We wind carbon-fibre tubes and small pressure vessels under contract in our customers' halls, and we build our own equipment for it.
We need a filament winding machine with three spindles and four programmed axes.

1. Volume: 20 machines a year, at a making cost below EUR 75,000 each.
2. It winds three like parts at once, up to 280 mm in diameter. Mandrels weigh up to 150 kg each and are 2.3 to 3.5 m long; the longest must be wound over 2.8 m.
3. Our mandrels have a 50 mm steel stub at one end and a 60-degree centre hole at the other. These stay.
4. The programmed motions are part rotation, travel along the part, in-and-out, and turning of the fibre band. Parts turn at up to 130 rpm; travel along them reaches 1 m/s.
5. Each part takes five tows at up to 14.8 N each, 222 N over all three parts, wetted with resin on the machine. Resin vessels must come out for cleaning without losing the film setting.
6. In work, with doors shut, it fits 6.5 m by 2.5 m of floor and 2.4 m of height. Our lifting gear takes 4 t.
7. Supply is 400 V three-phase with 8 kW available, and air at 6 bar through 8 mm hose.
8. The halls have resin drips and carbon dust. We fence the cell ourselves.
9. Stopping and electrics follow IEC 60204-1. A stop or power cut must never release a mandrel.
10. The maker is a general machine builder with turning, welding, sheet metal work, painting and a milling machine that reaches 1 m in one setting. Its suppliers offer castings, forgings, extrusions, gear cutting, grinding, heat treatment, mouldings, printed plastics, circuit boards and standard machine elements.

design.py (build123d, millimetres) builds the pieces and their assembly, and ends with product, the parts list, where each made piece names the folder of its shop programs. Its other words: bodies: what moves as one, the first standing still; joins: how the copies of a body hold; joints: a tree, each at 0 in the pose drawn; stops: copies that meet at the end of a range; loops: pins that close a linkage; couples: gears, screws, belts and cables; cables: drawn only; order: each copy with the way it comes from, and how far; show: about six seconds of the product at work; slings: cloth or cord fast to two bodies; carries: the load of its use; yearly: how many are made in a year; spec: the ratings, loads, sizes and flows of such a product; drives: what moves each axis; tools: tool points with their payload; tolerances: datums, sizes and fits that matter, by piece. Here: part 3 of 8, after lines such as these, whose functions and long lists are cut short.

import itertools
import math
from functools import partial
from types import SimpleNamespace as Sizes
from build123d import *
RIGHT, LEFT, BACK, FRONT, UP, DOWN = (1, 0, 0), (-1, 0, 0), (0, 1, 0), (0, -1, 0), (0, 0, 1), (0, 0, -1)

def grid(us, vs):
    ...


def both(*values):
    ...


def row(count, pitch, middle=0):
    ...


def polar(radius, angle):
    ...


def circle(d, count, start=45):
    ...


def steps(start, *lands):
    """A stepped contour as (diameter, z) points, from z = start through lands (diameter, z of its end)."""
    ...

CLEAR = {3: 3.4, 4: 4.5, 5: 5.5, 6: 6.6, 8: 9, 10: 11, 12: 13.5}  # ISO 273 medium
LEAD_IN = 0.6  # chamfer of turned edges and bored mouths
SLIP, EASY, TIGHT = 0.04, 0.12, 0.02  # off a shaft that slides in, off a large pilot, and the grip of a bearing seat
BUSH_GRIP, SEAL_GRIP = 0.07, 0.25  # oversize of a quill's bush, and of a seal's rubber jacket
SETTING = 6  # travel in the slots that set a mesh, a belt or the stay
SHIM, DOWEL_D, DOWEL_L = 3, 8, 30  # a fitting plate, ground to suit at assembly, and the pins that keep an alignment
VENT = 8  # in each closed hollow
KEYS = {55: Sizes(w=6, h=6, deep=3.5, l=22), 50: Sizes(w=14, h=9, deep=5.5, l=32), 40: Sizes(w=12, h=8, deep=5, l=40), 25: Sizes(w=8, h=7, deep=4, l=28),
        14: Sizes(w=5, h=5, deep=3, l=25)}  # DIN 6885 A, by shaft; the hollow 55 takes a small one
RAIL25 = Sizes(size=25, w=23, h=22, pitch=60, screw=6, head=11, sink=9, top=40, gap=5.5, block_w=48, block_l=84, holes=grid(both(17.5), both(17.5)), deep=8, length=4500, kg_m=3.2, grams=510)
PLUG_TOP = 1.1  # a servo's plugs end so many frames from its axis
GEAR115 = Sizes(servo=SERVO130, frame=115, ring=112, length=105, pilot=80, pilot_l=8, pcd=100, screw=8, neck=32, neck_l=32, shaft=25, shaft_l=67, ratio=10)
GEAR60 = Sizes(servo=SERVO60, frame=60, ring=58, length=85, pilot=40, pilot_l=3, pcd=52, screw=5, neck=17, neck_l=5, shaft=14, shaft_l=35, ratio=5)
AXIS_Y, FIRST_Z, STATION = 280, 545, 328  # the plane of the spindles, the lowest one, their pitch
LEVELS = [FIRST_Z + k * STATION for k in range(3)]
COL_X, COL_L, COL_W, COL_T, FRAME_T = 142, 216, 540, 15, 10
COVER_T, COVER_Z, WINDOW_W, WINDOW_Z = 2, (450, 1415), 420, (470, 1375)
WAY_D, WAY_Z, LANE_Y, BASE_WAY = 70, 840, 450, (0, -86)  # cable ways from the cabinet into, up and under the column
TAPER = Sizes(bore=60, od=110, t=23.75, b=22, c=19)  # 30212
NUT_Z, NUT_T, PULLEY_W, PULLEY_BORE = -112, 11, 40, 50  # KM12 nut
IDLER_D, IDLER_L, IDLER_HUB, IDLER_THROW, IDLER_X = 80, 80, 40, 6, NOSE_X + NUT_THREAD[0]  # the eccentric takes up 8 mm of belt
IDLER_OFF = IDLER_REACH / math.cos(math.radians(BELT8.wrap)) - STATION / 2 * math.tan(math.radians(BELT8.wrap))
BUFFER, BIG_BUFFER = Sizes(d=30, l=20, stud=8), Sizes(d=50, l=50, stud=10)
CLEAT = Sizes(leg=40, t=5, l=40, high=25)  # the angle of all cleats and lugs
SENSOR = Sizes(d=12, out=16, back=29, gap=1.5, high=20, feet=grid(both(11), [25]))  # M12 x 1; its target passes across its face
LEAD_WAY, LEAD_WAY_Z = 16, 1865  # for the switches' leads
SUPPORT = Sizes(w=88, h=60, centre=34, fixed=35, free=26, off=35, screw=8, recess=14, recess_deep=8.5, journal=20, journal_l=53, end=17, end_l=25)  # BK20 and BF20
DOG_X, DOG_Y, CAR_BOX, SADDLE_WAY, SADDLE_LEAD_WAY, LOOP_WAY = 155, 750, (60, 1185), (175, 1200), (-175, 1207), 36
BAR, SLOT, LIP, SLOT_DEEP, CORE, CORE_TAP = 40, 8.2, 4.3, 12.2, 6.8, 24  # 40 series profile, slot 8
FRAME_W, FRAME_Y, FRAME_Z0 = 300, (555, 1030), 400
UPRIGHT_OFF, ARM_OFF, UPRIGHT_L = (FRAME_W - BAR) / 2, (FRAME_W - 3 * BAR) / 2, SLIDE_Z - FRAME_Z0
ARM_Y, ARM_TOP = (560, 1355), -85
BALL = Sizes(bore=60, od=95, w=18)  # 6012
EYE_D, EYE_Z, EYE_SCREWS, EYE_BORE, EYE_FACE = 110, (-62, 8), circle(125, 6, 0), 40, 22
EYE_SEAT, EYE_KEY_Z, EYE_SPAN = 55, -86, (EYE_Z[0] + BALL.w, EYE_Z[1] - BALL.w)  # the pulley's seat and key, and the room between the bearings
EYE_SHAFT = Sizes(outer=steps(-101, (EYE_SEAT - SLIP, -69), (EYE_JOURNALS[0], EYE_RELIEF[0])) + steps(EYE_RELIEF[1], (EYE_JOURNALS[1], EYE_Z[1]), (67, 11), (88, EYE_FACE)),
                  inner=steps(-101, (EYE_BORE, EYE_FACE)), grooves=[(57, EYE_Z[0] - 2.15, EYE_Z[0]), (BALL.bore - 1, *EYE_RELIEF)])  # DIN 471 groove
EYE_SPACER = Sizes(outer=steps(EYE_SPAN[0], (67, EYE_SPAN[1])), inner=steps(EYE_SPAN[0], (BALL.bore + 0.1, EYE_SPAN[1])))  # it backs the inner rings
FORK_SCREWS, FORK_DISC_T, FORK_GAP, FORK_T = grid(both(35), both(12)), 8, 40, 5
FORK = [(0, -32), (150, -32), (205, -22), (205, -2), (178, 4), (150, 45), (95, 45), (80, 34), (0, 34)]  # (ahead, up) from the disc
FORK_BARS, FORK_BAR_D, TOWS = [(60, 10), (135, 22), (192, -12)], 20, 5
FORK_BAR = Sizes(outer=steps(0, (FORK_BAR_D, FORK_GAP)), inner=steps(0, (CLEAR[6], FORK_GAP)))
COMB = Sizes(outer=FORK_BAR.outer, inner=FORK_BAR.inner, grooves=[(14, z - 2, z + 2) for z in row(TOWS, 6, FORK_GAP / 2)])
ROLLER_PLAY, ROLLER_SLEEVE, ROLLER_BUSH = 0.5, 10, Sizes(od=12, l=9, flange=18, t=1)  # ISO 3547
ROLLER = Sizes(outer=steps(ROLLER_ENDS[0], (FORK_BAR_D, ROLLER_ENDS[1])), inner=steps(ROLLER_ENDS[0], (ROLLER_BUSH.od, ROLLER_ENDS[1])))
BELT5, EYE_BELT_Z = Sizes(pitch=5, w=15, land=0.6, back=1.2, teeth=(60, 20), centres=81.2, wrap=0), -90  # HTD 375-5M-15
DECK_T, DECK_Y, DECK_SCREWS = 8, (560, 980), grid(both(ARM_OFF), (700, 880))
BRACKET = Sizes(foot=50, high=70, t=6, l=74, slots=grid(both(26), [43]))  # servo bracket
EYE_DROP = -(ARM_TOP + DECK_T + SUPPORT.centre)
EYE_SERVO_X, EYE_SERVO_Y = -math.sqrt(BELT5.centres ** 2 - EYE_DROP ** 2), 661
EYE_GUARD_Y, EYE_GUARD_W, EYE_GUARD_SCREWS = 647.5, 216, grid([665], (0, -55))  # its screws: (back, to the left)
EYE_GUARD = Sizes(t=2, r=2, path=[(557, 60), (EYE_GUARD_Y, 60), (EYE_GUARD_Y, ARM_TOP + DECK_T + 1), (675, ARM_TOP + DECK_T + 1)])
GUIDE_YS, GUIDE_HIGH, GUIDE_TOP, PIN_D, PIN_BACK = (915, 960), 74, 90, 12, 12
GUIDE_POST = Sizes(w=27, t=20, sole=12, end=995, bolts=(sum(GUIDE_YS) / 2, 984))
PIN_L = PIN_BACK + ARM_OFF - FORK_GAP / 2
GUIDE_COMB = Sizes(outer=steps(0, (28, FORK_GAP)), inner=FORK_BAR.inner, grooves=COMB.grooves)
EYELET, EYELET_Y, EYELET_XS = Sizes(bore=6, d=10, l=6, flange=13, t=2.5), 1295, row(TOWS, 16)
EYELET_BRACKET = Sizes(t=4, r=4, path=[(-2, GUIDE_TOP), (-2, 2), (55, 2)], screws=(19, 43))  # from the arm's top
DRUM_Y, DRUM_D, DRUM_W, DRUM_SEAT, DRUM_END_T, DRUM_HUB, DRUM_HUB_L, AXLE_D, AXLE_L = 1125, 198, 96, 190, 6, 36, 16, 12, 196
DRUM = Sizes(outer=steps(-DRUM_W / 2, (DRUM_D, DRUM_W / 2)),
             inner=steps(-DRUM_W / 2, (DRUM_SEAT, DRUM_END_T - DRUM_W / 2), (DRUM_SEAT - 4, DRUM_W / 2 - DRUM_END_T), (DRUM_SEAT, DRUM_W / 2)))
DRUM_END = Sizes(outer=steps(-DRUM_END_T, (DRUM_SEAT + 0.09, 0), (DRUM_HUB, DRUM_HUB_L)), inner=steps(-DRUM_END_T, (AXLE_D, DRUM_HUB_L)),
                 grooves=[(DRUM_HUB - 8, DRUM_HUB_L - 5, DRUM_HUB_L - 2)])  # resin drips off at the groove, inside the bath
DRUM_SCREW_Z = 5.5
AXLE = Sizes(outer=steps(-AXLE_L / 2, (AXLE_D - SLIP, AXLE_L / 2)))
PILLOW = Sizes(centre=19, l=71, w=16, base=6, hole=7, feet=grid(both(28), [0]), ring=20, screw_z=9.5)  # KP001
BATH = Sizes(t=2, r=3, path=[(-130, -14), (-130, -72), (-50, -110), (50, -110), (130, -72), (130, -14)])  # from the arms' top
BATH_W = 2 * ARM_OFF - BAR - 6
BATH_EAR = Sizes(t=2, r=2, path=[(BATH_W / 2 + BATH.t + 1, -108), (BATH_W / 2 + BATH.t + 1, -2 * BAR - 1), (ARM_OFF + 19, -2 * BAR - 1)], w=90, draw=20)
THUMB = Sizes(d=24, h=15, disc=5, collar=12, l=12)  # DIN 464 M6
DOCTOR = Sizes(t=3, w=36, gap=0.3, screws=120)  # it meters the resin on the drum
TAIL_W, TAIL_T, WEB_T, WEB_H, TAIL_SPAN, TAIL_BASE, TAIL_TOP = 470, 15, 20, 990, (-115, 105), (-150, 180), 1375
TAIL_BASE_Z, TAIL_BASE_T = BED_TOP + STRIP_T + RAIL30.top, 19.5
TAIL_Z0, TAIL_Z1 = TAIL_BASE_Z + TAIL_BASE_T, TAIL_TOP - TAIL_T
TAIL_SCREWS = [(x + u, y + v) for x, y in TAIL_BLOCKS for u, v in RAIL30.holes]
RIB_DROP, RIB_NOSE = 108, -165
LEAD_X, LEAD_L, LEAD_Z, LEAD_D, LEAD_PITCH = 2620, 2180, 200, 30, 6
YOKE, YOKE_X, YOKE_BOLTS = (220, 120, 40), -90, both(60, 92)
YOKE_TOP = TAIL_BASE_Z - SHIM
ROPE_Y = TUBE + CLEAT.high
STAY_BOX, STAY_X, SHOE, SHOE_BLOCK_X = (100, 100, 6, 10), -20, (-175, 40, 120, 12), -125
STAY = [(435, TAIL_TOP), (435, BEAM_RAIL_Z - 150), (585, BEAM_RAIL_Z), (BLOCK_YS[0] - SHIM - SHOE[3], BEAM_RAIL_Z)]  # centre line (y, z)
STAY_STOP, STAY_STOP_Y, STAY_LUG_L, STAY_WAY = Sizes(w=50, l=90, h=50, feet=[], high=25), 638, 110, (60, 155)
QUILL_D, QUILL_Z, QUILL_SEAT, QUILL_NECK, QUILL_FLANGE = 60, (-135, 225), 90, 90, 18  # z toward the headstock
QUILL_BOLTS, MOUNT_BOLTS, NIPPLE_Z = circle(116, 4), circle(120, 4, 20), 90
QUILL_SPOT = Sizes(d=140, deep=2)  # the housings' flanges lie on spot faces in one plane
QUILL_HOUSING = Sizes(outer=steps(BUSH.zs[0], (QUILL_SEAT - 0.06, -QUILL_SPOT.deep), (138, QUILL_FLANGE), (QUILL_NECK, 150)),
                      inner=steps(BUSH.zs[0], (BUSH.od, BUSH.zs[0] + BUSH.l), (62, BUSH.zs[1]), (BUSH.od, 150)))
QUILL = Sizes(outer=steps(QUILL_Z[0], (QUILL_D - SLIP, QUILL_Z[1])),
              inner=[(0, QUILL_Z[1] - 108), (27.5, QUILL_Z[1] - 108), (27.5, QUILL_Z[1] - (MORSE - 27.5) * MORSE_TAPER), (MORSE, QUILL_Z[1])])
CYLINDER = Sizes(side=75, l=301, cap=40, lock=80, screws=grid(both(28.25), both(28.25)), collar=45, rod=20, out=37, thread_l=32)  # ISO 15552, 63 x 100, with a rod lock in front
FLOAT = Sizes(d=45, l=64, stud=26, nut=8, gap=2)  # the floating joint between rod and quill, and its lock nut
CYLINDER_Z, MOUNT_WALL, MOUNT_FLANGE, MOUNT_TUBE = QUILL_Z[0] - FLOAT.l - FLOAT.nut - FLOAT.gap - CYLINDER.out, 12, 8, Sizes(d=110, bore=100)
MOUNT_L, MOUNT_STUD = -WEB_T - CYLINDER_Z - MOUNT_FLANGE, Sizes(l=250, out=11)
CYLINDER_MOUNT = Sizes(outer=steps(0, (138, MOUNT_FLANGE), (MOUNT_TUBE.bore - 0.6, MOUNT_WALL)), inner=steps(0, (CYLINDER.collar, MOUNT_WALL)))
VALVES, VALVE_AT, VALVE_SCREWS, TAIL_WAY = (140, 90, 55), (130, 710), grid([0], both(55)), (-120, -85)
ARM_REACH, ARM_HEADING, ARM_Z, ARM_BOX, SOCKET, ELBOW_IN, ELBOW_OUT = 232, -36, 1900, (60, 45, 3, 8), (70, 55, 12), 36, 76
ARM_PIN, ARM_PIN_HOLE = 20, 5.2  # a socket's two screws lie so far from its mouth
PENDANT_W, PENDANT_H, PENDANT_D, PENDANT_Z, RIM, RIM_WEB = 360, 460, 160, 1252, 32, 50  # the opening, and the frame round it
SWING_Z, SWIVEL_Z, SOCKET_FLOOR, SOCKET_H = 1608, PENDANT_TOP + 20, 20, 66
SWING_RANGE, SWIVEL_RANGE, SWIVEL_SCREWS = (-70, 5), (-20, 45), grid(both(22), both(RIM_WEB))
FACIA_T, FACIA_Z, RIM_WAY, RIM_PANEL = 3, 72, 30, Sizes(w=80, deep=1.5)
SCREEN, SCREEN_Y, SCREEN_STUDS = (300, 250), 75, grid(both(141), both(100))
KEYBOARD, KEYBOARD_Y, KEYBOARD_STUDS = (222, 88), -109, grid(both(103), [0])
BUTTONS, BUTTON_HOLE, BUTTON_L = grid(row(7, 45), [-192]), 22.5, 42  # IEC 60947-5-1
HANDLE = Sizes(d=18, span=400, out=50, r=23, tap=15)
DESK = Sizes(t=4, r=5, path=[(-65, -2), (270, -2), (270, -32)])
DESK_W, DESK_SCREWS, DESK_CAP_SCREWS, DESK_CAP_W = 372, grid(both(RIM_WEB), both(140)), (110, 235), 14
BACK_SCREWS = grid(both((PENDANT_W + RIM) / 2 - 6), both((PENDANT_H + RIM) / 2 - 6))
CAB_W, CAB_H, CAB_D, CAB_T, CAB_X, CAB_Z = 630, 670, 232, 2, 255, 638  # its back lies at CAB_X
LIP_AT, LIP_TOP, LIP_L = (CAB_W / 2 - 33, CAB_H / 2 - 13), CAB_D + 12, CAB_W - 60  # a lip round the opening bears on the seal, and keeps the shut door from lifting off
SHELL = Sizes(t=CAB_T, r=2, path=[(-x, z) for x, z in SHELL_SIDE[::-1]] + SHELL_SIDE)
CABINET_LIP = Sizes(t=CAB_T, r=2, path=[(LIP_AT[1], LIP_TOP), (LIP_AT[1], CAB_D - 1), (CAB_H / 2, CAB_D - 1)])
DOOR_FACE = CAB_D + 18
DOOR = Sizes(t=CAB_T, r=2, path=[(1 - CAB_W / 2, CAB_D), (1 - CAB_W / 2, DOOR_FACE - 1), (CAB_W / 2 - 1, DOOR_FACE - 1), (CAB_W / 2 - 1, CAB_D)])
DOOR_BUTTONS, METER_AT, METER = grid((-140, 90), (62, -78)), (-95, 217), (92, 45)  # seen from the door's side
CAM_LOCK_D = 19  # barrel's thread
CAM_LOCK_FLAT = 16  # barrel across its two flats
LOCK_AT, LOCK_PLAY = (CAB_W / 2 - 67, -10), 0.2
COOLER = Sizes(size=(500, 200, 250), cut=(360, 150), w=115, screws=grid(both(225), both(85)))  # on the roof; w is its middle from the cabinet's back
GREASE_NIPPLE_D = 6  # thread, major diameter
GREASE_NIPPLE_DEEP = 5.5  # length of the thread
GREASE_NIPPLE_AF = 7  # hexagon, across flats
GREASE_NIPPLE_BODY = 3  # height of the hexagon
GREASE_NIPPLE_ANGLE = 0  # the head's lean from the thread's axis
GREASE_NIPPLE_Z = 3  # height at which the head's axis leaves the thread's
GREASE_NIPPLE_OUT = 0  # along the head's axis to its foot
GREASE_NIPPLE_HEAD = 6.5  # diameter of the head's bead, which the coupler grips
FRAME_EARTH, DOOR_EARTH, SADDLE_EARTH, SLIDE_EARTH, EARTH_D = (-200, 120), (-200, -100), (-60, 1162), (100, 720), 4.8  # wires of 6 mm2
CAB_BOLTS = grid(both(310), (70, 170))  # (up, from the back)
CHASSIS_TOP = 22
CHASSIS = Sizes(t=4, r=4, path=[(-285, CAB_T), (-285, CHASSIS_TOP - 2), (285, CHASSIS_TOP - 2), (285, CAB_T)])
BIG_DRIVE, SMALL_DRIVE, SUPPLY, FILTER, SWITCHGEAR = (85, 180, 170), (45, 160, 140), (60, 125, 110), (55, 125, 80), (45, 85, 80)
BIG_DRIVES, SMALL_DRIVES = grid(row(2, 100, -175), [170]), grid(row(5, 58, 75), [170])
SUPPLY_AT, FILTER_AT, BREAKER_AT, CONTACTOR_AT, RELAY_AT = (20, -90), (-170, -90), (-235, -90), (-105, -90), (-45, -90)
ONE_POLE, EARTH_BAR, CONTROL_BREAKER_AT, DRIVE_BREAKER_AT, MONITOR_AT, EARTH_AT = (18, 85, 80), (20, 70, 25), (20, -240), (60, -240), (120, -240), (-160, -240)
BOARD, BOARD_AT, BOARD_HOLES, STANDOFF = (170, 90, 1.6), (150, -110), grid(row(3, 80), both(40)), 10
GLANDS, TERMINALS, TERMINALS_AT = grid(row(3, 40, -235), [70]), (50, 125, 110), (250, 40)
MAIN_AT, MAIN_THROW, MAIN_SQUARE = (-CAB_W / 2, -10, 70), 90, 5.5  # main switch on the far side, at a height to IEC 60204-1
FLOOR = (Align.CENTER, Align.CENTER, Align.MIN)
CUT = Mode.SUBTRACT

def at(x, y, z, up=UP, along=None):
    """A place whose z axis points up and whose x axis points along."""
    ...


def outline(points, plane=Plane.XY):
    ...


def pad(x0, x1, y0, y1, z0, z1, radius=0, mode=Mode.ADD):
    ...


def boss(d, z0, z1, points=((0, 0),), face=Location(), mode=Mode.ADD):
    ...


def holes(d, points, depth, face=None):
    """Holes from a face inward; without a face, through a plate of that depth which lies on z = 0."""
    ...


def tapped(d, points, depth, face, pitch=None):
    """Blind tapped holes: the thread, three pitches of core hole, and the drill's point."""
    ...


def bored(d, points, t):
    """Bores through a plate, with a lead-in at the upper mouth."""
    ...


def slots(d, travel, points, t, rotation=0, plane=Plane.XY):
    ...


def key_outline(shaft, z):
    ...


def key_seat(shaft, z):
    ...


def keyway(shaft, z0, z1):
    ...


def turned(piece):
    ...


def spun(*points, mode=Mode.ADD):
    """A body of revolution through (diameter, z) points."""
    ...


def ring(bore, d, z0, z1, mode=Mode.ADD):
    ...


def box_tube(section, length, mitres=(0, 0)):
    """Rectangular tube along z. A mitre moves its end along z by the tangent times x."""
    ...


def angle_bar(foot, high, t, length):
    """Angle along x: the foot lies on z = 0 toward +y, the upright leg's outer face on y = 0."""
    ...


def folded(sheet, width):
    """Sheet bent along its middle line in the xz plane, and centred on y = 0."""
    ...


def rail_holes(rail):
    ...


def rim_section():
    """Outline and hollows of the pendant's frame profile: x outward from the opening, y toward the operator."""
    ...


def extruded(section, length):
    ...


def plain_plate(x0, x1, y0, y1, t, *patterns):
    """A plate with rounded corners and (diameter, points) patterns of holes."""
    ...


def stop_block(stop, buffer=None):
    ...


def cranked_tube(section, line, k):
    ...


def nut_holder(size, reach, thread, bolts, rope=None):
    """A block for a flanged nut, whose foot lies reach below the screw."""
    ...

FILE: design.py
def make_eye_shaft():
    with BuildPart() as shaft:
        turned(EYE_SHAFT)
        holes(5, FORK_SCREWS, 11, at(0, 0, EYE_FACE))
        key_seat(EYE_SEAT, EYE_KEY_Z)
    return shaft.part


def make_eye_spacer():
    with BuildPart() as spacer:
        turned(EYE_SPACER)
    return spacer.part


def make_fork_disc():
    with BuildPart() as disc:
        boss(EYE_SHAFT.outer[-1][0], 0, FORK_DISC_T)
        holes(EYE_BORE - 4, [(0, 0)], FORK_DISC_T)
        holes(CLEAR[5], FORK_SCREWS, FORK_DISC_T)
    return disc.part


def make_fork_cheek():
    with BuildPart() as cheek:
        extrude(outline(FORK), amount=FORK_T)
        fillet(cheek.edges().filter_by(Axis.Z).filter_by_position(Axis.X, 1, 300), 8)
        holes(CLEAR[6], FORK_BARS, FORK_T)
    return cheek.part


def make_fork_bar():
    with BuildPart() as bar:
        turned(FORK_BAR)
    return bar.part


def make_comb():
    with BuildPart() as comb:
        turned(COMB)
    return comb.part


def make_roller():
    with BuildPart() as roller:
        turned(ROLLER)
    return roller.part


def make_deck():
    with BuildPart() as deck:
        pad(*both(ARM_OFF + BAR / 2 - 1), *DECK_Y, 0, DECK_T, 5)
        holes(CLEAR[8], DECK_SCREWS, DECK_T)
        pad(-FRAME_W, 16 - ARM_OFF, GUIDE_YS[0] - 16, ARM_Y[1], 0, DECK_T, 5, CUT)  # clears the guide post
        holes(6, [(EYE_SERVO_X + u, EYE_SERVO_Y - v) for u, v in BRACKET.slots], DECK_T)
        holes(5, [(-left, y) for y, left in EYE_GUARD_SCREWS], DECK_T)
    return deck.part


def make_eye_guard():
    deck = ARM_TOP + DECK_T
    with BuildPart() as guard:
        folded(EYE_GUARD, EYE_GUARD_W)
        holes(58, [(0, 0)], EYE_GUARD.t, at(EYE_GUARD_Y + 1, 0, 0, RIGHT))  # for the fibre
        holes(CLEAR[5], EYE_GUARD_SCREWS, EYE_GUARD.t, at(0, 0, deck + EYE_GUARD.t))
        pad(*DECK_Y, -EYE_SERVO_X - (BRACKET.l + SETTING) / 2 - 1, EYE_GUARD_W, deck, deck + BRACKET.t + 2, mode=CUT)
        pad(*DECK_Y, *row(2, 36, -EYE_SERVO_X), deck, 17 - EYE_DROP, mode=CUT)
    return guard.part


def make_servo_bracket():
    face = at(0, 0, SUPPORT.centre, FRONT)
    with BuildPart() as bracket:
        angle_bar(BRACKET.foot, BRACKET.high, BRACKET.t, BRACKET.l)
        holes(GEAR60.pilot, [(0, 0)], BRACKET.t, face)
        holes(CLEAR[5], circle(GEAR60.pcd, 4), BRACKET.t, face)
        slots(CLEAR[6], SETTING, BRACKET.slots, BRACKET.t)  # they tension the belt
    return bracket.part


def make_guide_post():
    size = GUIDE_POST
    with BuildPart() as post:
        pad(GUIDE_YS[0], size.end, 0, size.sole, 0, size.t)
        for y in GUIDE_YS:
            pad(*row(2, size.w, y), 0, GUIDE_TOP, 0, size.t)
        fillet(post.edges().filter_by(Axis.Z).filter_by_position(Axis.Y, 1, GUIDE_TOP), 2)
        holes(PIN_D + 0.1, grid(GUIDE_YS, [GUIDE_HIGH]), size.t)
        holes(6, grid(GUIDE_YS, [0]), GUIDE_TOP - GUIDE_HIGH, at(0, GUIDE_TOP, size.t / 2, BACK))
        holes(CLEAR[8], grid(size.bolts, [0]), size.sole, at(0, 0, size.t / 2, FRONT))
    return post.part


def make_guide_pin():
    with BuildPart() as pin:
        boss(PIN_D, 0, PIN_L)
        chamfer(pin.edges().filter_by(GeomType.CIRCLE), LEAD_IN)
        tapped(6, [(0, 0)], 14, at(0, 0, PIN_L))
    return pin.part


def make_guide_comb():
    with BuildPart() as comb:
        turned(GUIDE_COMB)
    return comb.part


def make_eyelet_bracket():
    """It stands on the left arm and reaches over the fibre's line, toward its -y."""
    reach, t = ARM_OFF + EYELET_XS[-1] + EYELET.flange, EYELET_BRACKET.t
    with BuildPart() as bracket:
        folded(EYELET_BRACKET, 2 * reach)
        pad(*both(reach), BAR / 2 - 2, reach, 0, GUIDE_TOP, mode=CUT)
        pad(*both(reach), -reach, 2 - BAR / 2, 0, 2 * GUIDE_HIGH - GUIDE_TOP, mode=CUT)
        fillet(bracket.edges().filter_by(Axis.X).filter_by_position(Axis.Z, BAR, GUIDE_TOP), 6)
        holes(EYELET.d + 0.2, [(-ARM_OFF - x, GUIDE_HIGH) for x in EYELET_XS], t, at(0, 0, 0, RIGHT))
        holes(CLEAR[8], grid(EYELET_BRACKET.screws, [0]), t)
    return bracket.part


def make_drum():
    with BuildPart() as drum:
        turned(DRUM)
    return drum.part


def make_drum_end():
    with BuildPart() as end:
        turned(DRUM_END)
        holes(5, [(0, 0)], DRUM_HUB / 2, at(DRUM_HUB / 2, 0, DRUM_SCREW_Z, RIGHT))
    return end.part


def make_drum_axle():
    with BuildPart() as axle:
        turned(AXLE)
    return axle.part


def make_bath_trough():
    with BuildPart() as trough:
        folded(BATH, BATH_W)
    return trough.part


def make_bath_side():
    rim = BATH.path[0][1]
    with BuildPart() as side:
        extrude(outline([(y + math.copysign(4, y), z - 4 * (z < rim)) for y, z in BATH.path]), amount=BATH.t)
    return side.part


def make_bath_ear():
    size, top = BATH_EAR, at(0, 0, -2 * BAR)
    with BuildPart() as ear:
        folded(size, size.w)
        slots(CLEAR[6], 2 * size.draw, [(ARM_OFF, 0)], -size.t, 90, Plane(top))
        holes(THUMB.d + 2, grid([ARM_OFF], both(size.draw)), size.t, top)
    return ear.part


def make_doctor_blade():
    edge = math.sqrt((DRUM_D / 2 + DOCTOR.gap) ** 2 - (PILLOW.centre - DOCTOR.t) ** 2)
    with BuildPart() as blade:
        pad(*both(ARM_OFF + 18), edge, edge + DOCTOR.w, 0, DOCTOR.t, 3)
        slots(CLEAR[8], SETTING, grid(both(ARM_OFF), [DOCTOR.screws]), DOCTOR.t, 90)  # they set the film
    return blade.part


# ================================================================ tailstock
def make_tail_base():
    with BuildPart() as base:
        pad(*TAIL_BASE, *both(TAIL_W / 2 + 10), 0, TAIL_BASE_T, 5)
        holes(CLEAR[8], TAIL_SCREWS, TAIL_BASE_T)
        holes(LOOP_WAY, [TAIL_WAY], TAIL_BASE_T)
        holes(CLEAR[10], grid([YOKE_X + YOKE[2] / 2], YOKE_BOLTS), TAIL_BASE_T)
    return base.part


def make_tail_side():
    (front, rear), height = TAIL_SPAN, TAIL_Z1 - TAIL_Z0
    with BuildPart() as side:
        extrude(outline([(TAIL_BASE[0] + 5, 0), (rear, 0), (rear, height), (front, height), (front, FIRST_Z - RIB_DROP - TAIL_Z0)]), amount=TAIL_T)
    return side.part


def make_tail_web():
    quills = [(z - TAIL_Z1, 0) for z in LEVELS]
    with BuildPart() as web:
        pad(-WEB_H, 0, *both(TAIL_W / 2 - TAIL_T), 0, WEB_T)
        holes(QUILL_SPOT.d, quills, QUILL_SPOT.deep, at(0, 0, WEB_T))
        bored(QUILL_SEAT, quills, WEB_T - QUILL_SPOT.deep)
        holes(8, [(x + u, v) for x, _ in quills for u, v in QUILL_BOLTS + MOUNT_BOLTS], WEB_T)
        holes(5, [(VALVE_AT[1] - TAIL_Z1 + v, VALVE_AT[0] + u) for u, v in VALVE_SCREWS], WEB_T)
    return web.part


def driver_holes():
    """They let a straight driver reach the screws in the base."""
    holes(18, [(x, y) for x, y in TAIL_SCREWS if x < 0] + grid([YOKE_X + YOKE[2] / 2], YOKE_BOLTS), TAIL_T)


def make_tail_rib():
    half, front = TAIL_W / 2 - TAIL_T, TAIL_SPAN[0] + 5
    with BuildPart() as rib:
        with BuildSketch():
            with BuildLine():
                Polyline((front, -half), (0, -half), (0, half), (front, half))
                ThreePointArc((front, half), (RIB_NOSE, 0), (front, -half))
            make_face()
        extrude(amount=TAIL_T, dir=UP)
        driver_holes()
    return rib.part


def make_tail_top():
    with BuildPart() as top:
        pad(*TAIL_SPAN, *both(TAIL_W / 2), 0, TAIL_T)
        driver_holes()
        holes(LEAD_WAY, [STAY_WAY], TAIL_T)
    return top.part


def make_stay_leg():
    return cranked_tube(STAY_BOX, STAY, 0)


def make_stay_knee():
    return cranked_tube(STAY_BOX, STAY, 1)


def make_stay_arm():
    return cranked_tube(STAY_BOX, STAY, 2)


def make_stay_shoe():
    x0, x1, height, t = SHOE
    with BuildPart() as shoe:
        pad(x0, x1, *both(height / 2), 0, t, 5)
        slots(CLEAR[6], SETTING, [(SHOE_BLOCK_X + u, v) for u, v in RAIL25.holes], t, 90)  # they take up the height of the beam over the bed
    return shoe.part


def make_stay_shim():
    return plain_plate(*both(30), *both(RAIL25.block_w / 2 + 2), SHIM, (CLEAR[6], RAIL25.holes))


def make_stay_stop():
    return stop_block(STAY_STOP, BIG_BUFFER)


def make_stay_switch_lug():
    with BuildPart() as lug:
        pad(-SENSOR.high, STAY_LUG_L - SENSOR.high, 0, CLEAT.t, 0, CLEAT.leg)
        holes(SENSOR.d, [(0, SENSOR.high)], CLEAT.t, at(0, 0, 0, FRONT))
    return lug.part


def make_nut_yoke():
    return nut_holder(YOKE, YOKE_TOP - LEAD_Z, 10, YOKE_BOLTS, ROPE_Y - AXIS_Y)


def make_yoke_shim():
    return plain_plate(*both(YOKE[2] / 2), *both(YOKE[0] / 2), SHIM, (CLEAR[10], grid([0], YOKE_BOLTS)))


def make_quill_housing():
    with BuildPart() as housing:
        turned(QUILL_HOUSING)
        holes(CLEAR[8], QUILL_BOLTS, QUILL_FLANGE + QUILL_SPOT.deep, at(0, 0, QUILL_FLANGE))
        holes(6, [(0, 0)], QUILL_NECK / 2, at(QUILL_NECK / 2, 0, NIPPLE_Z, RIGHT))  # grease fills the room between the bushes
    return housing.part


def make_quill():
    with BuildPart() as quill:
        turned(QUILL)
        tapped(16, [(0, 0)], FLOAT.stud + 3, at(0, 0, QUILL_Z[0], DOWN), 1.5)
    return quill.part


def make_cylinder_mount():
    with BuildPart() as mount:
        turned(CYLINDER_MOUNT)
        holes(CLEAR[8], CYLINDER.screws, MOUNT_WALL)
        holes(CLEAR[8], MOUNT_BOLTS, MOUNT_FLANGE)
    return mount.part


def make_mount_tube():
    with BuildPart() as tube:
        ring(MOUNT_TUBE.bore, MOUNT_TUBE.d, 0, MOUNT_L)
        holes(VENT, [(0, 0)], MOUNT_TUBE.d / 2, at(0, MOUNT_TUBE.d / 2, MOUNT_L / 2, BACK))  # the room behind the quill breathes
    return tube.part


# ================================================================ pendant
def arm_tube(length, first_depth):
    """A tube between two sockets, the second an elbow's; a screw in each enters a hole and carries the weight."""
    with BuildPart() as tube:
        box_tube(ARM_BOX, length)
        holes(ARM_PIN_HOLE, grid([0], (first_depth - ARM_PIN, length - ELBOW_OUT + ELBOW_IN + ARM_PIN)), ARM_BOX[1], at(0, -ARM_BOX[1] / 2, 0, FRONT))
    return tube.part


def make_arm_riser():
    return arm_tube(ARM_Z - ELBOW_IN - SWING_Z - SOCKET_FLOOR, SOCKET_H - SOCKET_FLOOR)


def make_arm_boom():
    return arm_tube(ARM_REACH - 2 * ELBOW_IN, ELBOW_OUT - ELBOW_IN)


def make_arm_drop():
    return arm_tube(ARM_Z - ELBOW_IN - SWIVEL_Z - SOCKET_FLOOR, SOCKET_H - SOCKET_FLOOR)


def rim_features(length):
    """A length of frame profile, tapped at both ends; gives its outer face, with u toward the operator."""
    extruded(rim_section(), length)
    for z, up in ((0, DOWN), (length, UP)):
        tapped(5, grid([RIM / 2], both(RIM_WEB)), 13, at(0, 0, z, up))
    return at(RIM, 0, length / 2, RIGHT)


def make_top_rim():
    with BuildPart() as rim:
        face = rim_features(PENDANT_W)
        tapped(6, [(v, u) for u, v in SWIVEL_SCREWS], 14, face)
        holes(RIM_WAY, [(0, 0)], RIM, face)
    return rim.part


def make_bottom_rim():
    with BuildPart() as rim:
        tapped(6, DESK_SCREWS, 15, rim_features(PENDANT_W))
    return rim.part


def make_side_rim():
    with BuildPart() as rim:
        holes(CLEAR[6], grid([RIM_WEB], both(HANDLE.span / 2)), RIM, rim_features(PENDANT_H))
        pad(RIM - RIM_PANEL.deep, RIM, *both(RIM_PANEL.w / 2), 0, PENDANT_H, mode=CUT)
    return rim.part


def make_rim_corner():
    with BuildPart() as corner:
        pad(0, RIM, 0, RIM, *both(PENDANT_D / 2))
        fillet([e for e in corner.edges() if min(e.center().X, e.center().Y) > 1], 8)
        for face in (at(RIM, RIM / 2, 0, RIGHT), at(RIM / 2, RIM, 0, BACK)):
            holes(CLEAR[5], grid([0], both(RIM_WEB)), RIM, face)
            holes(9.5, grid([0], both(RIM_WEB)), RIM - 5, face)
        holes(3.3, [(RIM / 2 - 6, 6 - RIM / 2)], 14, at(0, 0, -PENDANT_D / 2, DOWN))
    return corner.part


def make_facia():
    with BuildPart() as facia:
        pad(*both(PENDANT_W / 2 + 5.8), *both(PENDANT_H / 2 - 0.5), 0, FACIA_T)
        pad(*both(PENDANT_W / 2 - 0.5), *both(PENDANT_H / 2 + 5.8), 0, FACIA_T)
        for (width, height), y, studs in ((SCREEN, SCREEN_Y, SCREEN_STUDS), (KEYBOARD, KEYBOARD_Y, KEYBOARD_STUDS)):
            pad(*both(width / 2 - 17), y + 10 - height / 2, y - 10 + height / 2, 0, FACIA_T, 2, CUT)
            holes(CLEAR[4], [(u, y + v) for u, v in studs], FACIA_T)
        holes(BUTTON_HOLE, BUTTONS, FACIA_T)
    return facia.part


def make_pendant_back():
    with BuildPart() as back:
        pad(*both(PENDANT_W / 2 + 22), *both(PENDANT_H / 2 + 22), 0, COVER_T, 6)
        holes(CLEAR[4], BACK_SCREWS, COVER_T)
    return back.part


def make_handle():
    half = HANDLE.span / 2
    with BuildPart() as handle:
        with BuildLine(Plane.XZ):
            FilletPolyline((-half, 0), (-half, HANDLE.out), (half, HANDLE.out), (half, 0), radius=HANDLE.r)
        with BuildSketch():
            with Locations((-half, 0)):
                Circle(HANDLE.d / 2)
        sweep()
        tapped(6, grid(both(half), [0]), HANDLE.tap, at(0, 0, 0, DOWN))
    return handle.part


def make_desk():
    with BuildPart() as desk:
        folded(DESK, DESK_W)
        holes(CLEAR[6], DESK_SCREWS, DESK.t, at(0, 0, 0))
        holes(CLEAR[4], grid(DESK_CAP_SCREWS, both(DESK_W / 2 - DESK_CAP_W / 2)), DESK.t, at(0, 0, 0))
    return desk.part


def desk_cap(side):
    """A bar under the desk's edge, with a cheek that covers that edge."""
    front, low = DESK.path[-1]
    with BuildPart() as cap:
        pad(PENDANT_D / 2 + 2, front + 3, low - 1, 1, *sorted((0, side * 6)), 6)
        pad(PENDANT_D / 2 + 10, front - 8, -20, -DESK.t, *sorted((0, -side * DESK_CAP_W)))
        holes(3.3, grid(DESK_CAP_SCREWS, [0]), 13, at(0, -DESK.t, -side * DESK_CAP_W / 2, BACK))
    return cap.part


def make_left_desk_cap():
    return desk_cap(1)


def make_right_desk_cap():
    return desk_cap(-1)


# ================================================================ cabinet; z from its back toward the door
def make_cabinet_shell():
    side = at(CAB_W / 2, 0, 0, RIGHT)
    with BuildPart() as shell:
        folded(SHELL, CAB_H)
        for way in (-1, 1):  # room for the upper and the lower lip
            pad(*both(LIP_L / 2), *sorted((way * (LIP_AT[1] - CAB_T / 2), way * CAB_H)), CAB_D - CAB_T, LIP_TOP, mode=CUT)
        holes(CLEAR[8], CAB_BOLTS, CAB_T, side)
        holes(BUTTON_HOLE, [(0, 0)], CAB_T, at(*MAIN_AT, LEFT))
        holes(CLEAR[6], [FRAME_EARTH], CAB_T, side)
        holes(WAY_D, [(WAY_Z - CAB_Z, CAB_X - COL_X)], CAB_T, side)
    return shell.part


def make_cabinet_lip():
    with BuildPart() as lip:
        folded(CABINET_LIP, LIP_L)
    return lip.part


def make_cabinet_roof():
    with BuildPart() as roof:
        pad(*both(CAB_W / 2), 0, CAB_D, 0, CAB_T, 4)
        pad(*both(COOLER.cut[0] / 2), *row(2, COOLER.cut[1], COOLER.w), 0, CAB_T, mode=CUT)
        holes(CLEAR[6], [(u, COOLER.w + v) for u, v in COOLER.screws], CAB_T)
    return roof.part


def make_cabinet_floor():
    with BuildPart() as floor:
        pad(*both(CAB_W / 2), 0, CAB_D, 0, CAB_T, 4)
        holes(25.5, GLANDS, CAB_T)
    return floor.part


def lock_cutout():
    with BuildSketch() as cutout:
        Circle((CAM_LOCK_D + LOCK_PLAY) / 2)
        Rectangle(2 * CAM_LOCK_D, CAM_LOCK_FLAT + LOCK_PLAY, mode=Mode.INTERSECT)
    return cutout.sketch


def make_cabinet_door():
    with BuildPart() as door:
        folded(DOOR, CAB_H)
        holes(BUTTON_HOLE, DOOR_BUTTONS, CAB_T, at(0, 0, DOOR_FACE))
        holes(6, [DOOR_EARTH], CAB_T, at(0, 0, DOOR_FACE))
        extrude(at(*LOCK_AT, DOOR_FACE) * lock_cutout(), amount=-CAB_T, mode=CUT)
        with Locations((*METER_AT, DOOR_FACE)):
            Box(*METER, 2 * CAB_T, mode=CUT)  # IEC 61554, 96 x 48
    return door.part


def make_door_strip():
    with BuildPart() as cap:
        pad(*both(CAB_W / 2), CAB_D, DOOR_FACE, 0, CAB_T, 4)
    return cap.part


def lugs(size, places):
    """The two fixing holes of each unit on the chassis."""
    return [(x, y + v) for x, y in places for v in both(size[1] / 2 + 8)]


GEAR_SCREWS = (lugs(BIG_DRIVE, BIG_DRIVES) + lugs(SMALL_DRIVE, SMALL_DRIVES) + lugs(SUPPLY, [SUPPLY_AT]) + lugs(FILTER, [FILTER_AT])
               + lugs(SWITCHGEAR, [BREAKER_AT, DRIVE_BREAKER_AT, CONTACTOR_AT, RELAY_AT, MONITOR_AT]) + lugs(TERMINALS, [TERMINALS_AT])
               + lugs(ONE_POLE, [CONTROL_BREAKER_AT]) + lugs(EARTH_BAR, [EARTH_AT]))


def make_chassis():
    top = at(0, 0, CHASSIS_TOP)
    with BuildPart() as chassis:
        folded(CHASSIS, CAB_H - 70)
        holes(4, GEAR_SCREWS, CHASSIS.t, top)
        holes(3, [(BOARD_AT[0] + u, BOARD_AT[1] + v) for u, v in BOARD_HOLES], CHASSIS.t, top)
    return chassis.part


def make_interface_board():
    with BuildPart() as board:
        pad(*both(BOARD[0] / 2), *both(BOARD[1] / 2), 0, BOARD[2])
        holes(3.2, BOARD_HOLES, BOARD[2])
    return board.part


# ================================================================ standard parts
CAP_HEAD = {3: 5.5, 4: 7, 5: 8.5, 6: 10, 8: 13, 10: 16, 12: 18}  # ISO 4762
BUTTON_HEAD = {4: 7.6, 5: 9.5, 6: 10.5}  # ISO 7380
HEX_KEY = {3: 2.5, 4: 3, 5: 4, 6: 5, 8: 6, 10: 8, 12: 10}
SPANNER = {6: 10, 8: 13, 12: 18, 16: 24}
LOCK_NUT = {6: (5.2, 7), 8: (6.8, 9.2)}  # ISO 7040: hexagon and overall height
WEDGE_D, WEDGE_T = {6: 13.5, 8: 16.6, 10: 21}, 2.5  # DIN 25201 washer pairs, wide
SLOT_NUT_Z = (-1.5, -10.5)  # a slot nut's thread, from the profile's face


def hexagon(flats, z0, z1, mode=Mode.ADD):
    extrude(outline(circle(flats / math.cos(math.pi / 6), 6, 0), Plane.XY.offset(z0)), amount=z1 - z0, mode=mode)


def make_screw(standard, d, length):
    with BuildPart() as screw:
        boss(d, -length, 0)
        if standard == "ISO4762":
            boss(CAP_HEAD[d], 0, d)
            hexagon(HEX_KEY[d], d / 2, d, CUT)
        elif standard == "ISO7380":
            spun((0, 0), (BUTTON_HEAD[d], 0), (BUTTON_HEAD[d], 0.1 * d), (1.4 * d, 0.4 * d), (0.8 * d, 0.55 * d), (0, 0.55 * d))
            hexagon(0.6 * d, 0.15 * d, d, CUT)
        elif standard == "ISO10642":
            spun((0, 0), (2.24 * d, 0), (d, -0.62 * d), (0, -0.62 * d))
            hexagon(0.625 * d, -0.4 * d, 0, CUT)
        elif standard == "ISO4017":
            hexagon(SPANNER[d], 0, 0.625 * d)
        elif standard == "ISO4026":
            hexagon(d / 2, -0.4 * d, 0, CUT)
        else:
            spun((0, 0), (8, 0), (8, 2), (5.2, 3.4), (0, 3.4))
    return screw.part


def make_locked_screw(d, length):
    with BuildPart() as screw:
        spun((0, WEDGE_T - length), *steps(WEDGE_T - length, (d, 0), (WEDGE_D[d], WEDGE_T), (CAP_HEAD[d], WEDGE_T + d)), (0, WEDGE_T + d))
        hexagon(HEX_KEY[d], WEDGE_T + d / 2, WEDGE_T + d, CUT)
    return screw.part


def make_thumb_screw():
    with BuildPart() as screw:
        spun((0, -THUMB.l), *steps(-THUMB.l, (6, 0), (THUMB.collar, THUMB.h - THUMB.disc), (THUMB.d, THUMB.h)), (0, THUMB.h))
    return screw.part


def make_dowel():
    with BuildPart() as dowel:
        boss(DOWEL_D, 0, DOWEL_L)
        chamfer(dowel.edges().filter_by(GeomType.CIRCLE), DOWEL_D / 10)
    return dowel.part

def make_grease_nipple_nipple():
    lean = math.radians(GREASE_NIPPLE_ANGLE)
    along = (math.sin(lean), 0, math.cos(lean))
    with BuildPart() as nipple:
        Cylinder(GREASE_NIPPLE_D / 2, GREASE_NIPPLE_DEEP, align=(Align.CENTER, Align.CENTER, Align.MAX))
        chamfer(nipple.edges().group_by(Axis.Z)[0], 0.6)
        with BuildSketch():
            RegularPolygon(GREASE_NIPPLE_AF / 2, 6, major_radius=False, rotation=30)  # a flat faces +x
        extrude(amount=GREASE_NIPPLE_BODY)
        with BuildSketch(Plane(origin=(0, 0, GREASE_NIPPLE_Z), x_dir=(along[2], 0, -along[0]), z_dir=(0, -1, 0))):  # half the head
            f = GREASE_NIPPLE_OUT
            Polygon((0, 0), (3, 0), (3, f), (2.45, f + 1.4), (2.45, f + 2.8), (GREASE_NIPPLE_HEAD / 2, f + 3.8), (GREASE_NIPPLE_HEAD / 2, f + 4.9), (1.6, f + 7.5), (0, f + 7.5), align=None)
        revolve(axis=Axis((0, 0, GREASE_NIPPLE_Z), along))
        with Locations(Plane(origin=(0, 0, GREASE_NIPPLE_Z), x_dir=(along[2], 0, -along[0]), z_dir=along).offset(GREASE_NIPPLE_OUT + 7.5)):
            Cylinder(1, 1, mode=Mode.SUBTRACT)
            with Locations((0, 0, -0.9)):
                Sphere(0.9)  # the ball that closes it
        with Locations((0, 0, -GREASE_NIPPLE_DEEP)):
            Cylinder(1.25, GREASE_NIPPLE_DEEP + GREASE_NIPPLE_Z, align=(Align.CENTER, Align.CENTER, Align.MIN), mode=Mode.SUBTRACT)
    return nipple.part


def make_lock_nut(d):
    hexagon_h, h = LOCK_NUT[d]
    with BuildPart() as nut:
        hexagon(SPANNER[d], 0, hexagon_h)
        spun((0, hexagon_h), (0.94 * SPANNER[d], hexagon_h), (0.8 * SPANNER[d], h), (0, h))
        holes(d, [(0, 0)], h)
    return nut.part


def make_mount_stud():
    with BuildPart() as stud:
        boss(8, -MOUNT_STUD.l, 0)
    return stud.part


def make_slot_nut(d):
    with BuildPart() as nut:
        pad(-11, 11, *both(6), SLOT_NUT_Z[1], -LIP)
        pad(-11, 11, *both(SLOT / 2 - 0.2), -LIP, SLOT_NUT_Z[0])
        holes(d, [(0, 0)], SLOT_DEEP, at(0, 0, 0))
    return nut.part


def make_key(shaft):
    with BuildPart() as key:
        extrude(key_outline(shaft, 0), amount=KEYS[shaft].h)
    return key.part


def make_ring(bore, d, width):
    with BuildPart() as part:
        ring(bore, d, 0, width)
    return part.part


def make_lip_seal(bore, d, width):
    with BuildPart() as seal:
        spun((d + SEAL_GRIP, 0), (d + SEAL_GRIP, width), (bore + 3, width), (bore - 0.3, 2.5), (bore + 2, 1), (bore + 4.5, 1), (bore + 5.5, width - 2), (d - 3, width - 2), (d - 3, 0))
    return seal.part


def make_round_nut():
    with BuildPart() as nut:
        ring(TAPER.bore, 80, -NUT_T, 0)
        with PolarLocations(40, 4):
            Box(6, 7, 2 * NUT_T, mode=CUT)
    return nut.part


def make_circlip():
    with BuildPart() as clip:
        ring(EYE_SHAFT.grooves[0][0], 68.6, -2, 0)
        pad(0, 40, -3, 3, -2, 0, mode=CUT)
    return clip.part


def make_pillow_block():
    """Its shaft lies along z, its foot toward -y."""
    size = PILLOW
    with BuildPart() as block:
        pad(*both(size.l / 2), -size.centre, size.base - size.centre, *both(size.w / 2))
        boss(2 * size.centre - 1, *both(size.w / 2 - 1.5))
        boss(size.ring + 0.1, *both(size.w), mode=CUT)
        boss(size.ring + 4.1, *both(3.05), mode=CUT)
        holes(size.hole, size.feet, size.base, at(0, size.base - size.centre, 0, BACK))
    return block.part


def make_pillow_ring():
    with BuildPart() as inner:  # the balls are drawn as their envelope
        ring(AXLE_D, PILLOW.ring, -4, PILLOW.screw_z + 3)
        ring(PILLOW.ring, PILLOW.ring + 4, *both(3))
        holes(4, [(0, 0)], PILLOW.ring / 2, at(0, PILLOW.ring / 2, PILLOW.screw_z, BACK))
    return inner.part


def make_roller_bush():
    size = ROLLER_BUSH
    with BuildPart() as bush:
        ring(ROLLER_SLEEVE + 0.1, size.od + 2 * TIGHT, size.t - size.l, 0)
        ring(ROLLER_SLEEVE + 0.1, size.flange, 0, size.t)
    return bush.part


def make_eyelet():
    with BuildPart() as eyelet:
        ring(EYELET.bore, EYELET.d, -EYELET.l, 0)
        ring(EYELET.bore, EYELET.flange, 0, EYELET.t)
        fillet(eyelet.edges().filter_by(GeomType.CIRCLE).group_by(SortBy.RADIUS)[0], 1.8)
    return eyelet.part


def make_taper_cup():
    with BuildPart() as cup:
        spun((91, 0), (TAPER.od - 2, 0), (TAPER.od, 1), (TAPER.od, TAPER.c), (101, TAPER.c))
    return cup.part


def make_taper_cone():
    front = TAPER.t - TAPER.b
    with BuildPart() as cone:  # the rollers are drawn as their envelope
        spun((TAPER.bore, front), (74, front), (74, 4), (91.5, 2.2), (99.3, 17), (80, 20), (80, TAPER.t), (TAPER.bore + 3, TAPER.t), (TAPER.bore, TAPER.t - 1.5))
    return cone.part


def make_ball_outer():
    with BuildPart() as outer:
        spun((72, 0.5), (85, 0.5), (85, 0), (BALL.od - 2, 0), (BALL.od, 1), (BALL.od, BALL.w / 2), (88, BALL.w / 2), (85, 3), (72, 3))
        mirror(about=Plane.XY.offset(BALL.w / 2))
    return outer.part


def make_ball_inner():
    with BuildPart() as inner:  # the balls are drawn as their envelope
        spun((BALL.bore, BALL.w / 2), (BALL.bore, 1), (BALL.bore + 2, 0), (71.9, 0), (71.9, 3.04), (84.9, 3.04), (87.9, BALL.w / 2))
        mirror(about=Plane.XY.offset(BALL.w / 2))
    return inner.part


# ================================================================ guides and drives
def rail_section(rail, play):
    w, waist, h = rail.w / 2 + play, 0.36 * rail.w + play, rail.h
    half = [(w, 0), (w, 0.45 * h), (waist, 0.58 * h), (waist, 0.68 * h), (w, 0.8 * h), (w, h + play)]
    return outline(half + [(-y, z) for y, z in half[::-1]], Plane.YZ)


def make_rail(rail):
    with BuildPart() as bar:
        extrude(rail_section(rail, 0), amount=rail.length / 2, both=True)
        with Locations(*[(x, 0, rail.h) for x in rail_holes(rail)]):
            CounterBoreHole((rail.screw + 1) / 2, rail.head / 2, rail.sink, rail.h)
    return bar.part


def make_guide_block(rail):
    with BuildPart() as block:
        pad(*both(0.35 * rail.block_l), *both(rail.block_w / 2), rail.gap, rail.top)
        pad(*both(rail.block_l / 2), *both(rail.block_w / 2 - 0.7), rail.gap, rail.top - 1.5)
        extrude(rail_section(rail, 0.06), amount=rail.block_l, both=True, mode=CUT)
        holes(rail.screw, rail.holes, rail.deep, at(0, 0, rail.top))
    return block.part


def sockets(servo):
    """Where the power and the encoder socket stand on a servo, along its axis."""
    return -0.6 * servo.length, -0.9 * servo.length


def make_stator(servo):
    half, stack, waist = servo.frame / 2, 0.78 * servo.length, servo.pcd / 2 - 0.95 * servo.screw
    with BuildPart() as stator:
        pad(*both(half), *both(half), -stack, -servo.flange)
        with Locations((0, 0, -stack)), PolarLocations(waist + half, 4, 45):
            Box(servo.frame, servo.frame, stack, align=FLOOR, mode=CUT)
        for side in (RIGHT, LEFT, BACK, FRONT):  # grooves
            with Locations(at(side[0] * half, side[1] * half, -0.42 * stack, side, UP)), GridLocations(1, 0.16 * servo.frame, 1, 3):
                Box(0.5 * stack, 0.06 * servo.frame, 3, mode=CUT)
        pad(*both(half), *both(half), -servo.flange, 0, 0.08 * servo.frame)
        boss(0.72 * servo.frame, -servo.length, -stack)  # encoder cap
        boss(servo.pilot - SLIP, 0, servo.pilot_l)
        for z, d in zip(sockets(servo), (0.27, 0.17)):  # sockets with their keyed plugs
            boss(d * servo.frame, 0, 0.85 * servo.frame, face=at(0, 0, z, BACK))
            boss(0.7 * d * servo.frame, 0, PLUG_TOP * servo.frame, face=at(0, 0, z, BACK))
        boss(0.5 * servo.frame + 1, 15 - stack, -servo.flange - 10, mode=CUT)
        boss(servo.shaft + 0.06, 5 - stack, servo.pilot_l, mode=CUT)
        holes(CLEAR[servo.screw], circle(servo.pcd, 4), servo.flange, at(0, 0, 0))
    return stator.part


def make_rotor(servo):
    stack = 0.78 * servo.length
    with BuildPart() as rotor:
        boss(servo.shaft, 6 - stack, servo.shaft_l)
        boss(0.5 * servo.frame, 15.05 - stack, -servo.flange - 10.05)
    return rotor.part


def gear_room(gear):
    """Diameter of the ring gear, and the z of the hub's end, the planets' two ends and the carrier's face."""
    hub = gear.servo.shaft_l + 4 - gear.length
    return 0.72 * gear.ring, hub, hub + 2, -26, -18


def make_gear_case(gear):
    servo, (d, hub, _, _, face) = gear.servo, gear_room(gear)
    with BuildPart() as case:
        pad(*both(gear.frame / 2), *both(gear.frame / 2), -24, 0, 0.2 * gear.frame)
        boss(gear.ring, -gear.length, 0)
        pad(*both(servo.frame / 2), *both(servo.frame / 2), -gear.length, 20 - gear.length, 0.08 * servo.frame)
        boss(gear.pilot - SLIP, 0, gear.pilot_l)
        boss(d, hub + 1, face, mode=CUT)
        boss(gear.neck + 0.06, hub, gear.pilot_l, mode=CUT)
        boss(2.5 * servo.shaft + 0.06, -gear.length, hub, mode=CUT)
        boss(servo.pilot, -gear.length, servo.pilot_l + 1 - gear.length, mode=CUT)
        holes(gear.screw, circle(gear.pcd, 4), 17, at(0, 0, 0))
        holes(servo.screw, circle(servo.pcd, 4), 16, at(0, 0, -gear.length, DOWN))
    return case.part


def make_gear_sun(gear):
    servo, (d, hub, _, end, _) = gear.servo, gear_room(gear)
    with BuildPart() as sun:
        boss(2.5 * servo.shaft, servo.pilot_l + 2 - gear.length, hub - 0.05)
        boss(d / 4, hub - 1, end - 0.05)
        boss(servo.shaft, -gear.length, hub - 3, mode=CUT)
    return sun.part


def output_key(gear):
    return gear.shaft_l - KEYS[gear.shaft].l / 2 - 3


def make_gear_carrier(gear):
    d, _, start, end, face = gear_room(gear)
    with BuildPart() as carrier:
        boss(d - 2, end, face - 0.05)
        boss(3 * d / 8 - 0.2, start, end, circle(5 * d / 8, 3))
        boss(gear.neck, end, gear.neck_l)
        boss(gear.shaft - SLIP / 2, 0, gear.shaft_l)
        key_seat(gear.shaft, output_key(gear))
        if gear is GEAR115:
            holes(8, [(0, 0)], 20, at(0, 0, gear.shaft_l))
    return carrier.part


def pitch_d(belt, k):
    return belt.teeth[k] * belt.pitch / math.pi


def make_pulley(belt, k, bore):
    d, half = pitch_d(belt, k) - 2 * belt.land, belt.w * 2 / 3
    with BuildPart() as pulley:
        boss(d, -half, half)
        boss(0.6 * belt.pitch, -half, half, circle(d - 0.25 * belt.pitch, belt.teeth[k], 1), mode=CUT)
        for z in (-half, half - 1.5):
            boss(d + belt.pitch + 1, z, z + 1.5)
        if belt is BELT5:
            boss(bore + 12, half, half + 11)
            holes(5, [(0, 0)], 7, at(-bore / 2 - 6, 0, half + 5, LEFT))
        if bore in KEYS:
            keyway(bore, -half, half + 11)
        boss(bore, -half, half + 11, mode=CUT)
    return pulley.part


def make_belt(belt):
    radii = pitch_d(belt, 0) / 2, pitch_d(belt, 1) / 2
    lean = 90 - math.degrees(math.asin((radii[0] - radii[1]) / belt.centres))
    with BuildPart() as band:  # drawn without its teeth
        for grow, mode in ((belt.back, Mode.ADD), (0.02 - belt.land, CUT)):
            (x0, y0), (x1, y1) = polar(radii[0] + grow, lean), polar(radii[1] + grow, lean)
            (x2, y2), (x3, y3) = polar(radii[0] + grow, belt.wrap - lean), polar(radii[1] + grow, -belt.wrap - lean)
            with BuildSketch():
                with BuildLine():
                    ThreePointArc((x2, y2), (-radii[0] - grow, 0), (x0, y0))
                    Line((x0, y0), (belt.centres + x1, y1))
                    ThreePointArc((belt.centres + x1, y1), (belt.centres + radii[1] + grow, 0), (belt.centres + x3, y3))
                    if belt.wrap:
                        r = IDLER_D / 2 + belt.back - grow
                        (x, y), middle = polar(r, 90 - belt.wrap), belt.centres / 2
                        Line((belt.centres + x3, y3), (middle + x, y - IDLER_OFF))
                        ThreePointArc((middle + x, y - IDLER_OFF), (middle, r - IDLER_OFF), (middle - x, y - IDLER_OFF))
                        Line((middle - x, y - IDLER_OFF), (x2, y2))
                    else:
                        Line((belt.centres + x3, y3), (x2, y2))
                make_face()
            extrude(amount=belt.w / 2, both=True, mode=mode)
    return band.part


def make_idler_sleeve():
    with BuildPart() as sleeve:
        spun((0, 0), *steps(0, (IDLER_HUB, 6), (IDLER_HUB + 12, IDLER_L - 6), (IDLER_HUB, IDLER_L)), (0, IDLER_L))
        holes(12.2, [(0, -IDLER_THROW)], IDLER_L)
    return sleeve.part


def make_idler_wheel():
    with BuildPart() as wheel:
        ring(IDLER_HUB + 0.1, IDLER_D, 2, IDLER_L - 2)
        boss(IDLER_HUB + 12.1, 5.95, IDLER_L - 5.95, mode=CUT)
    return wheel.part
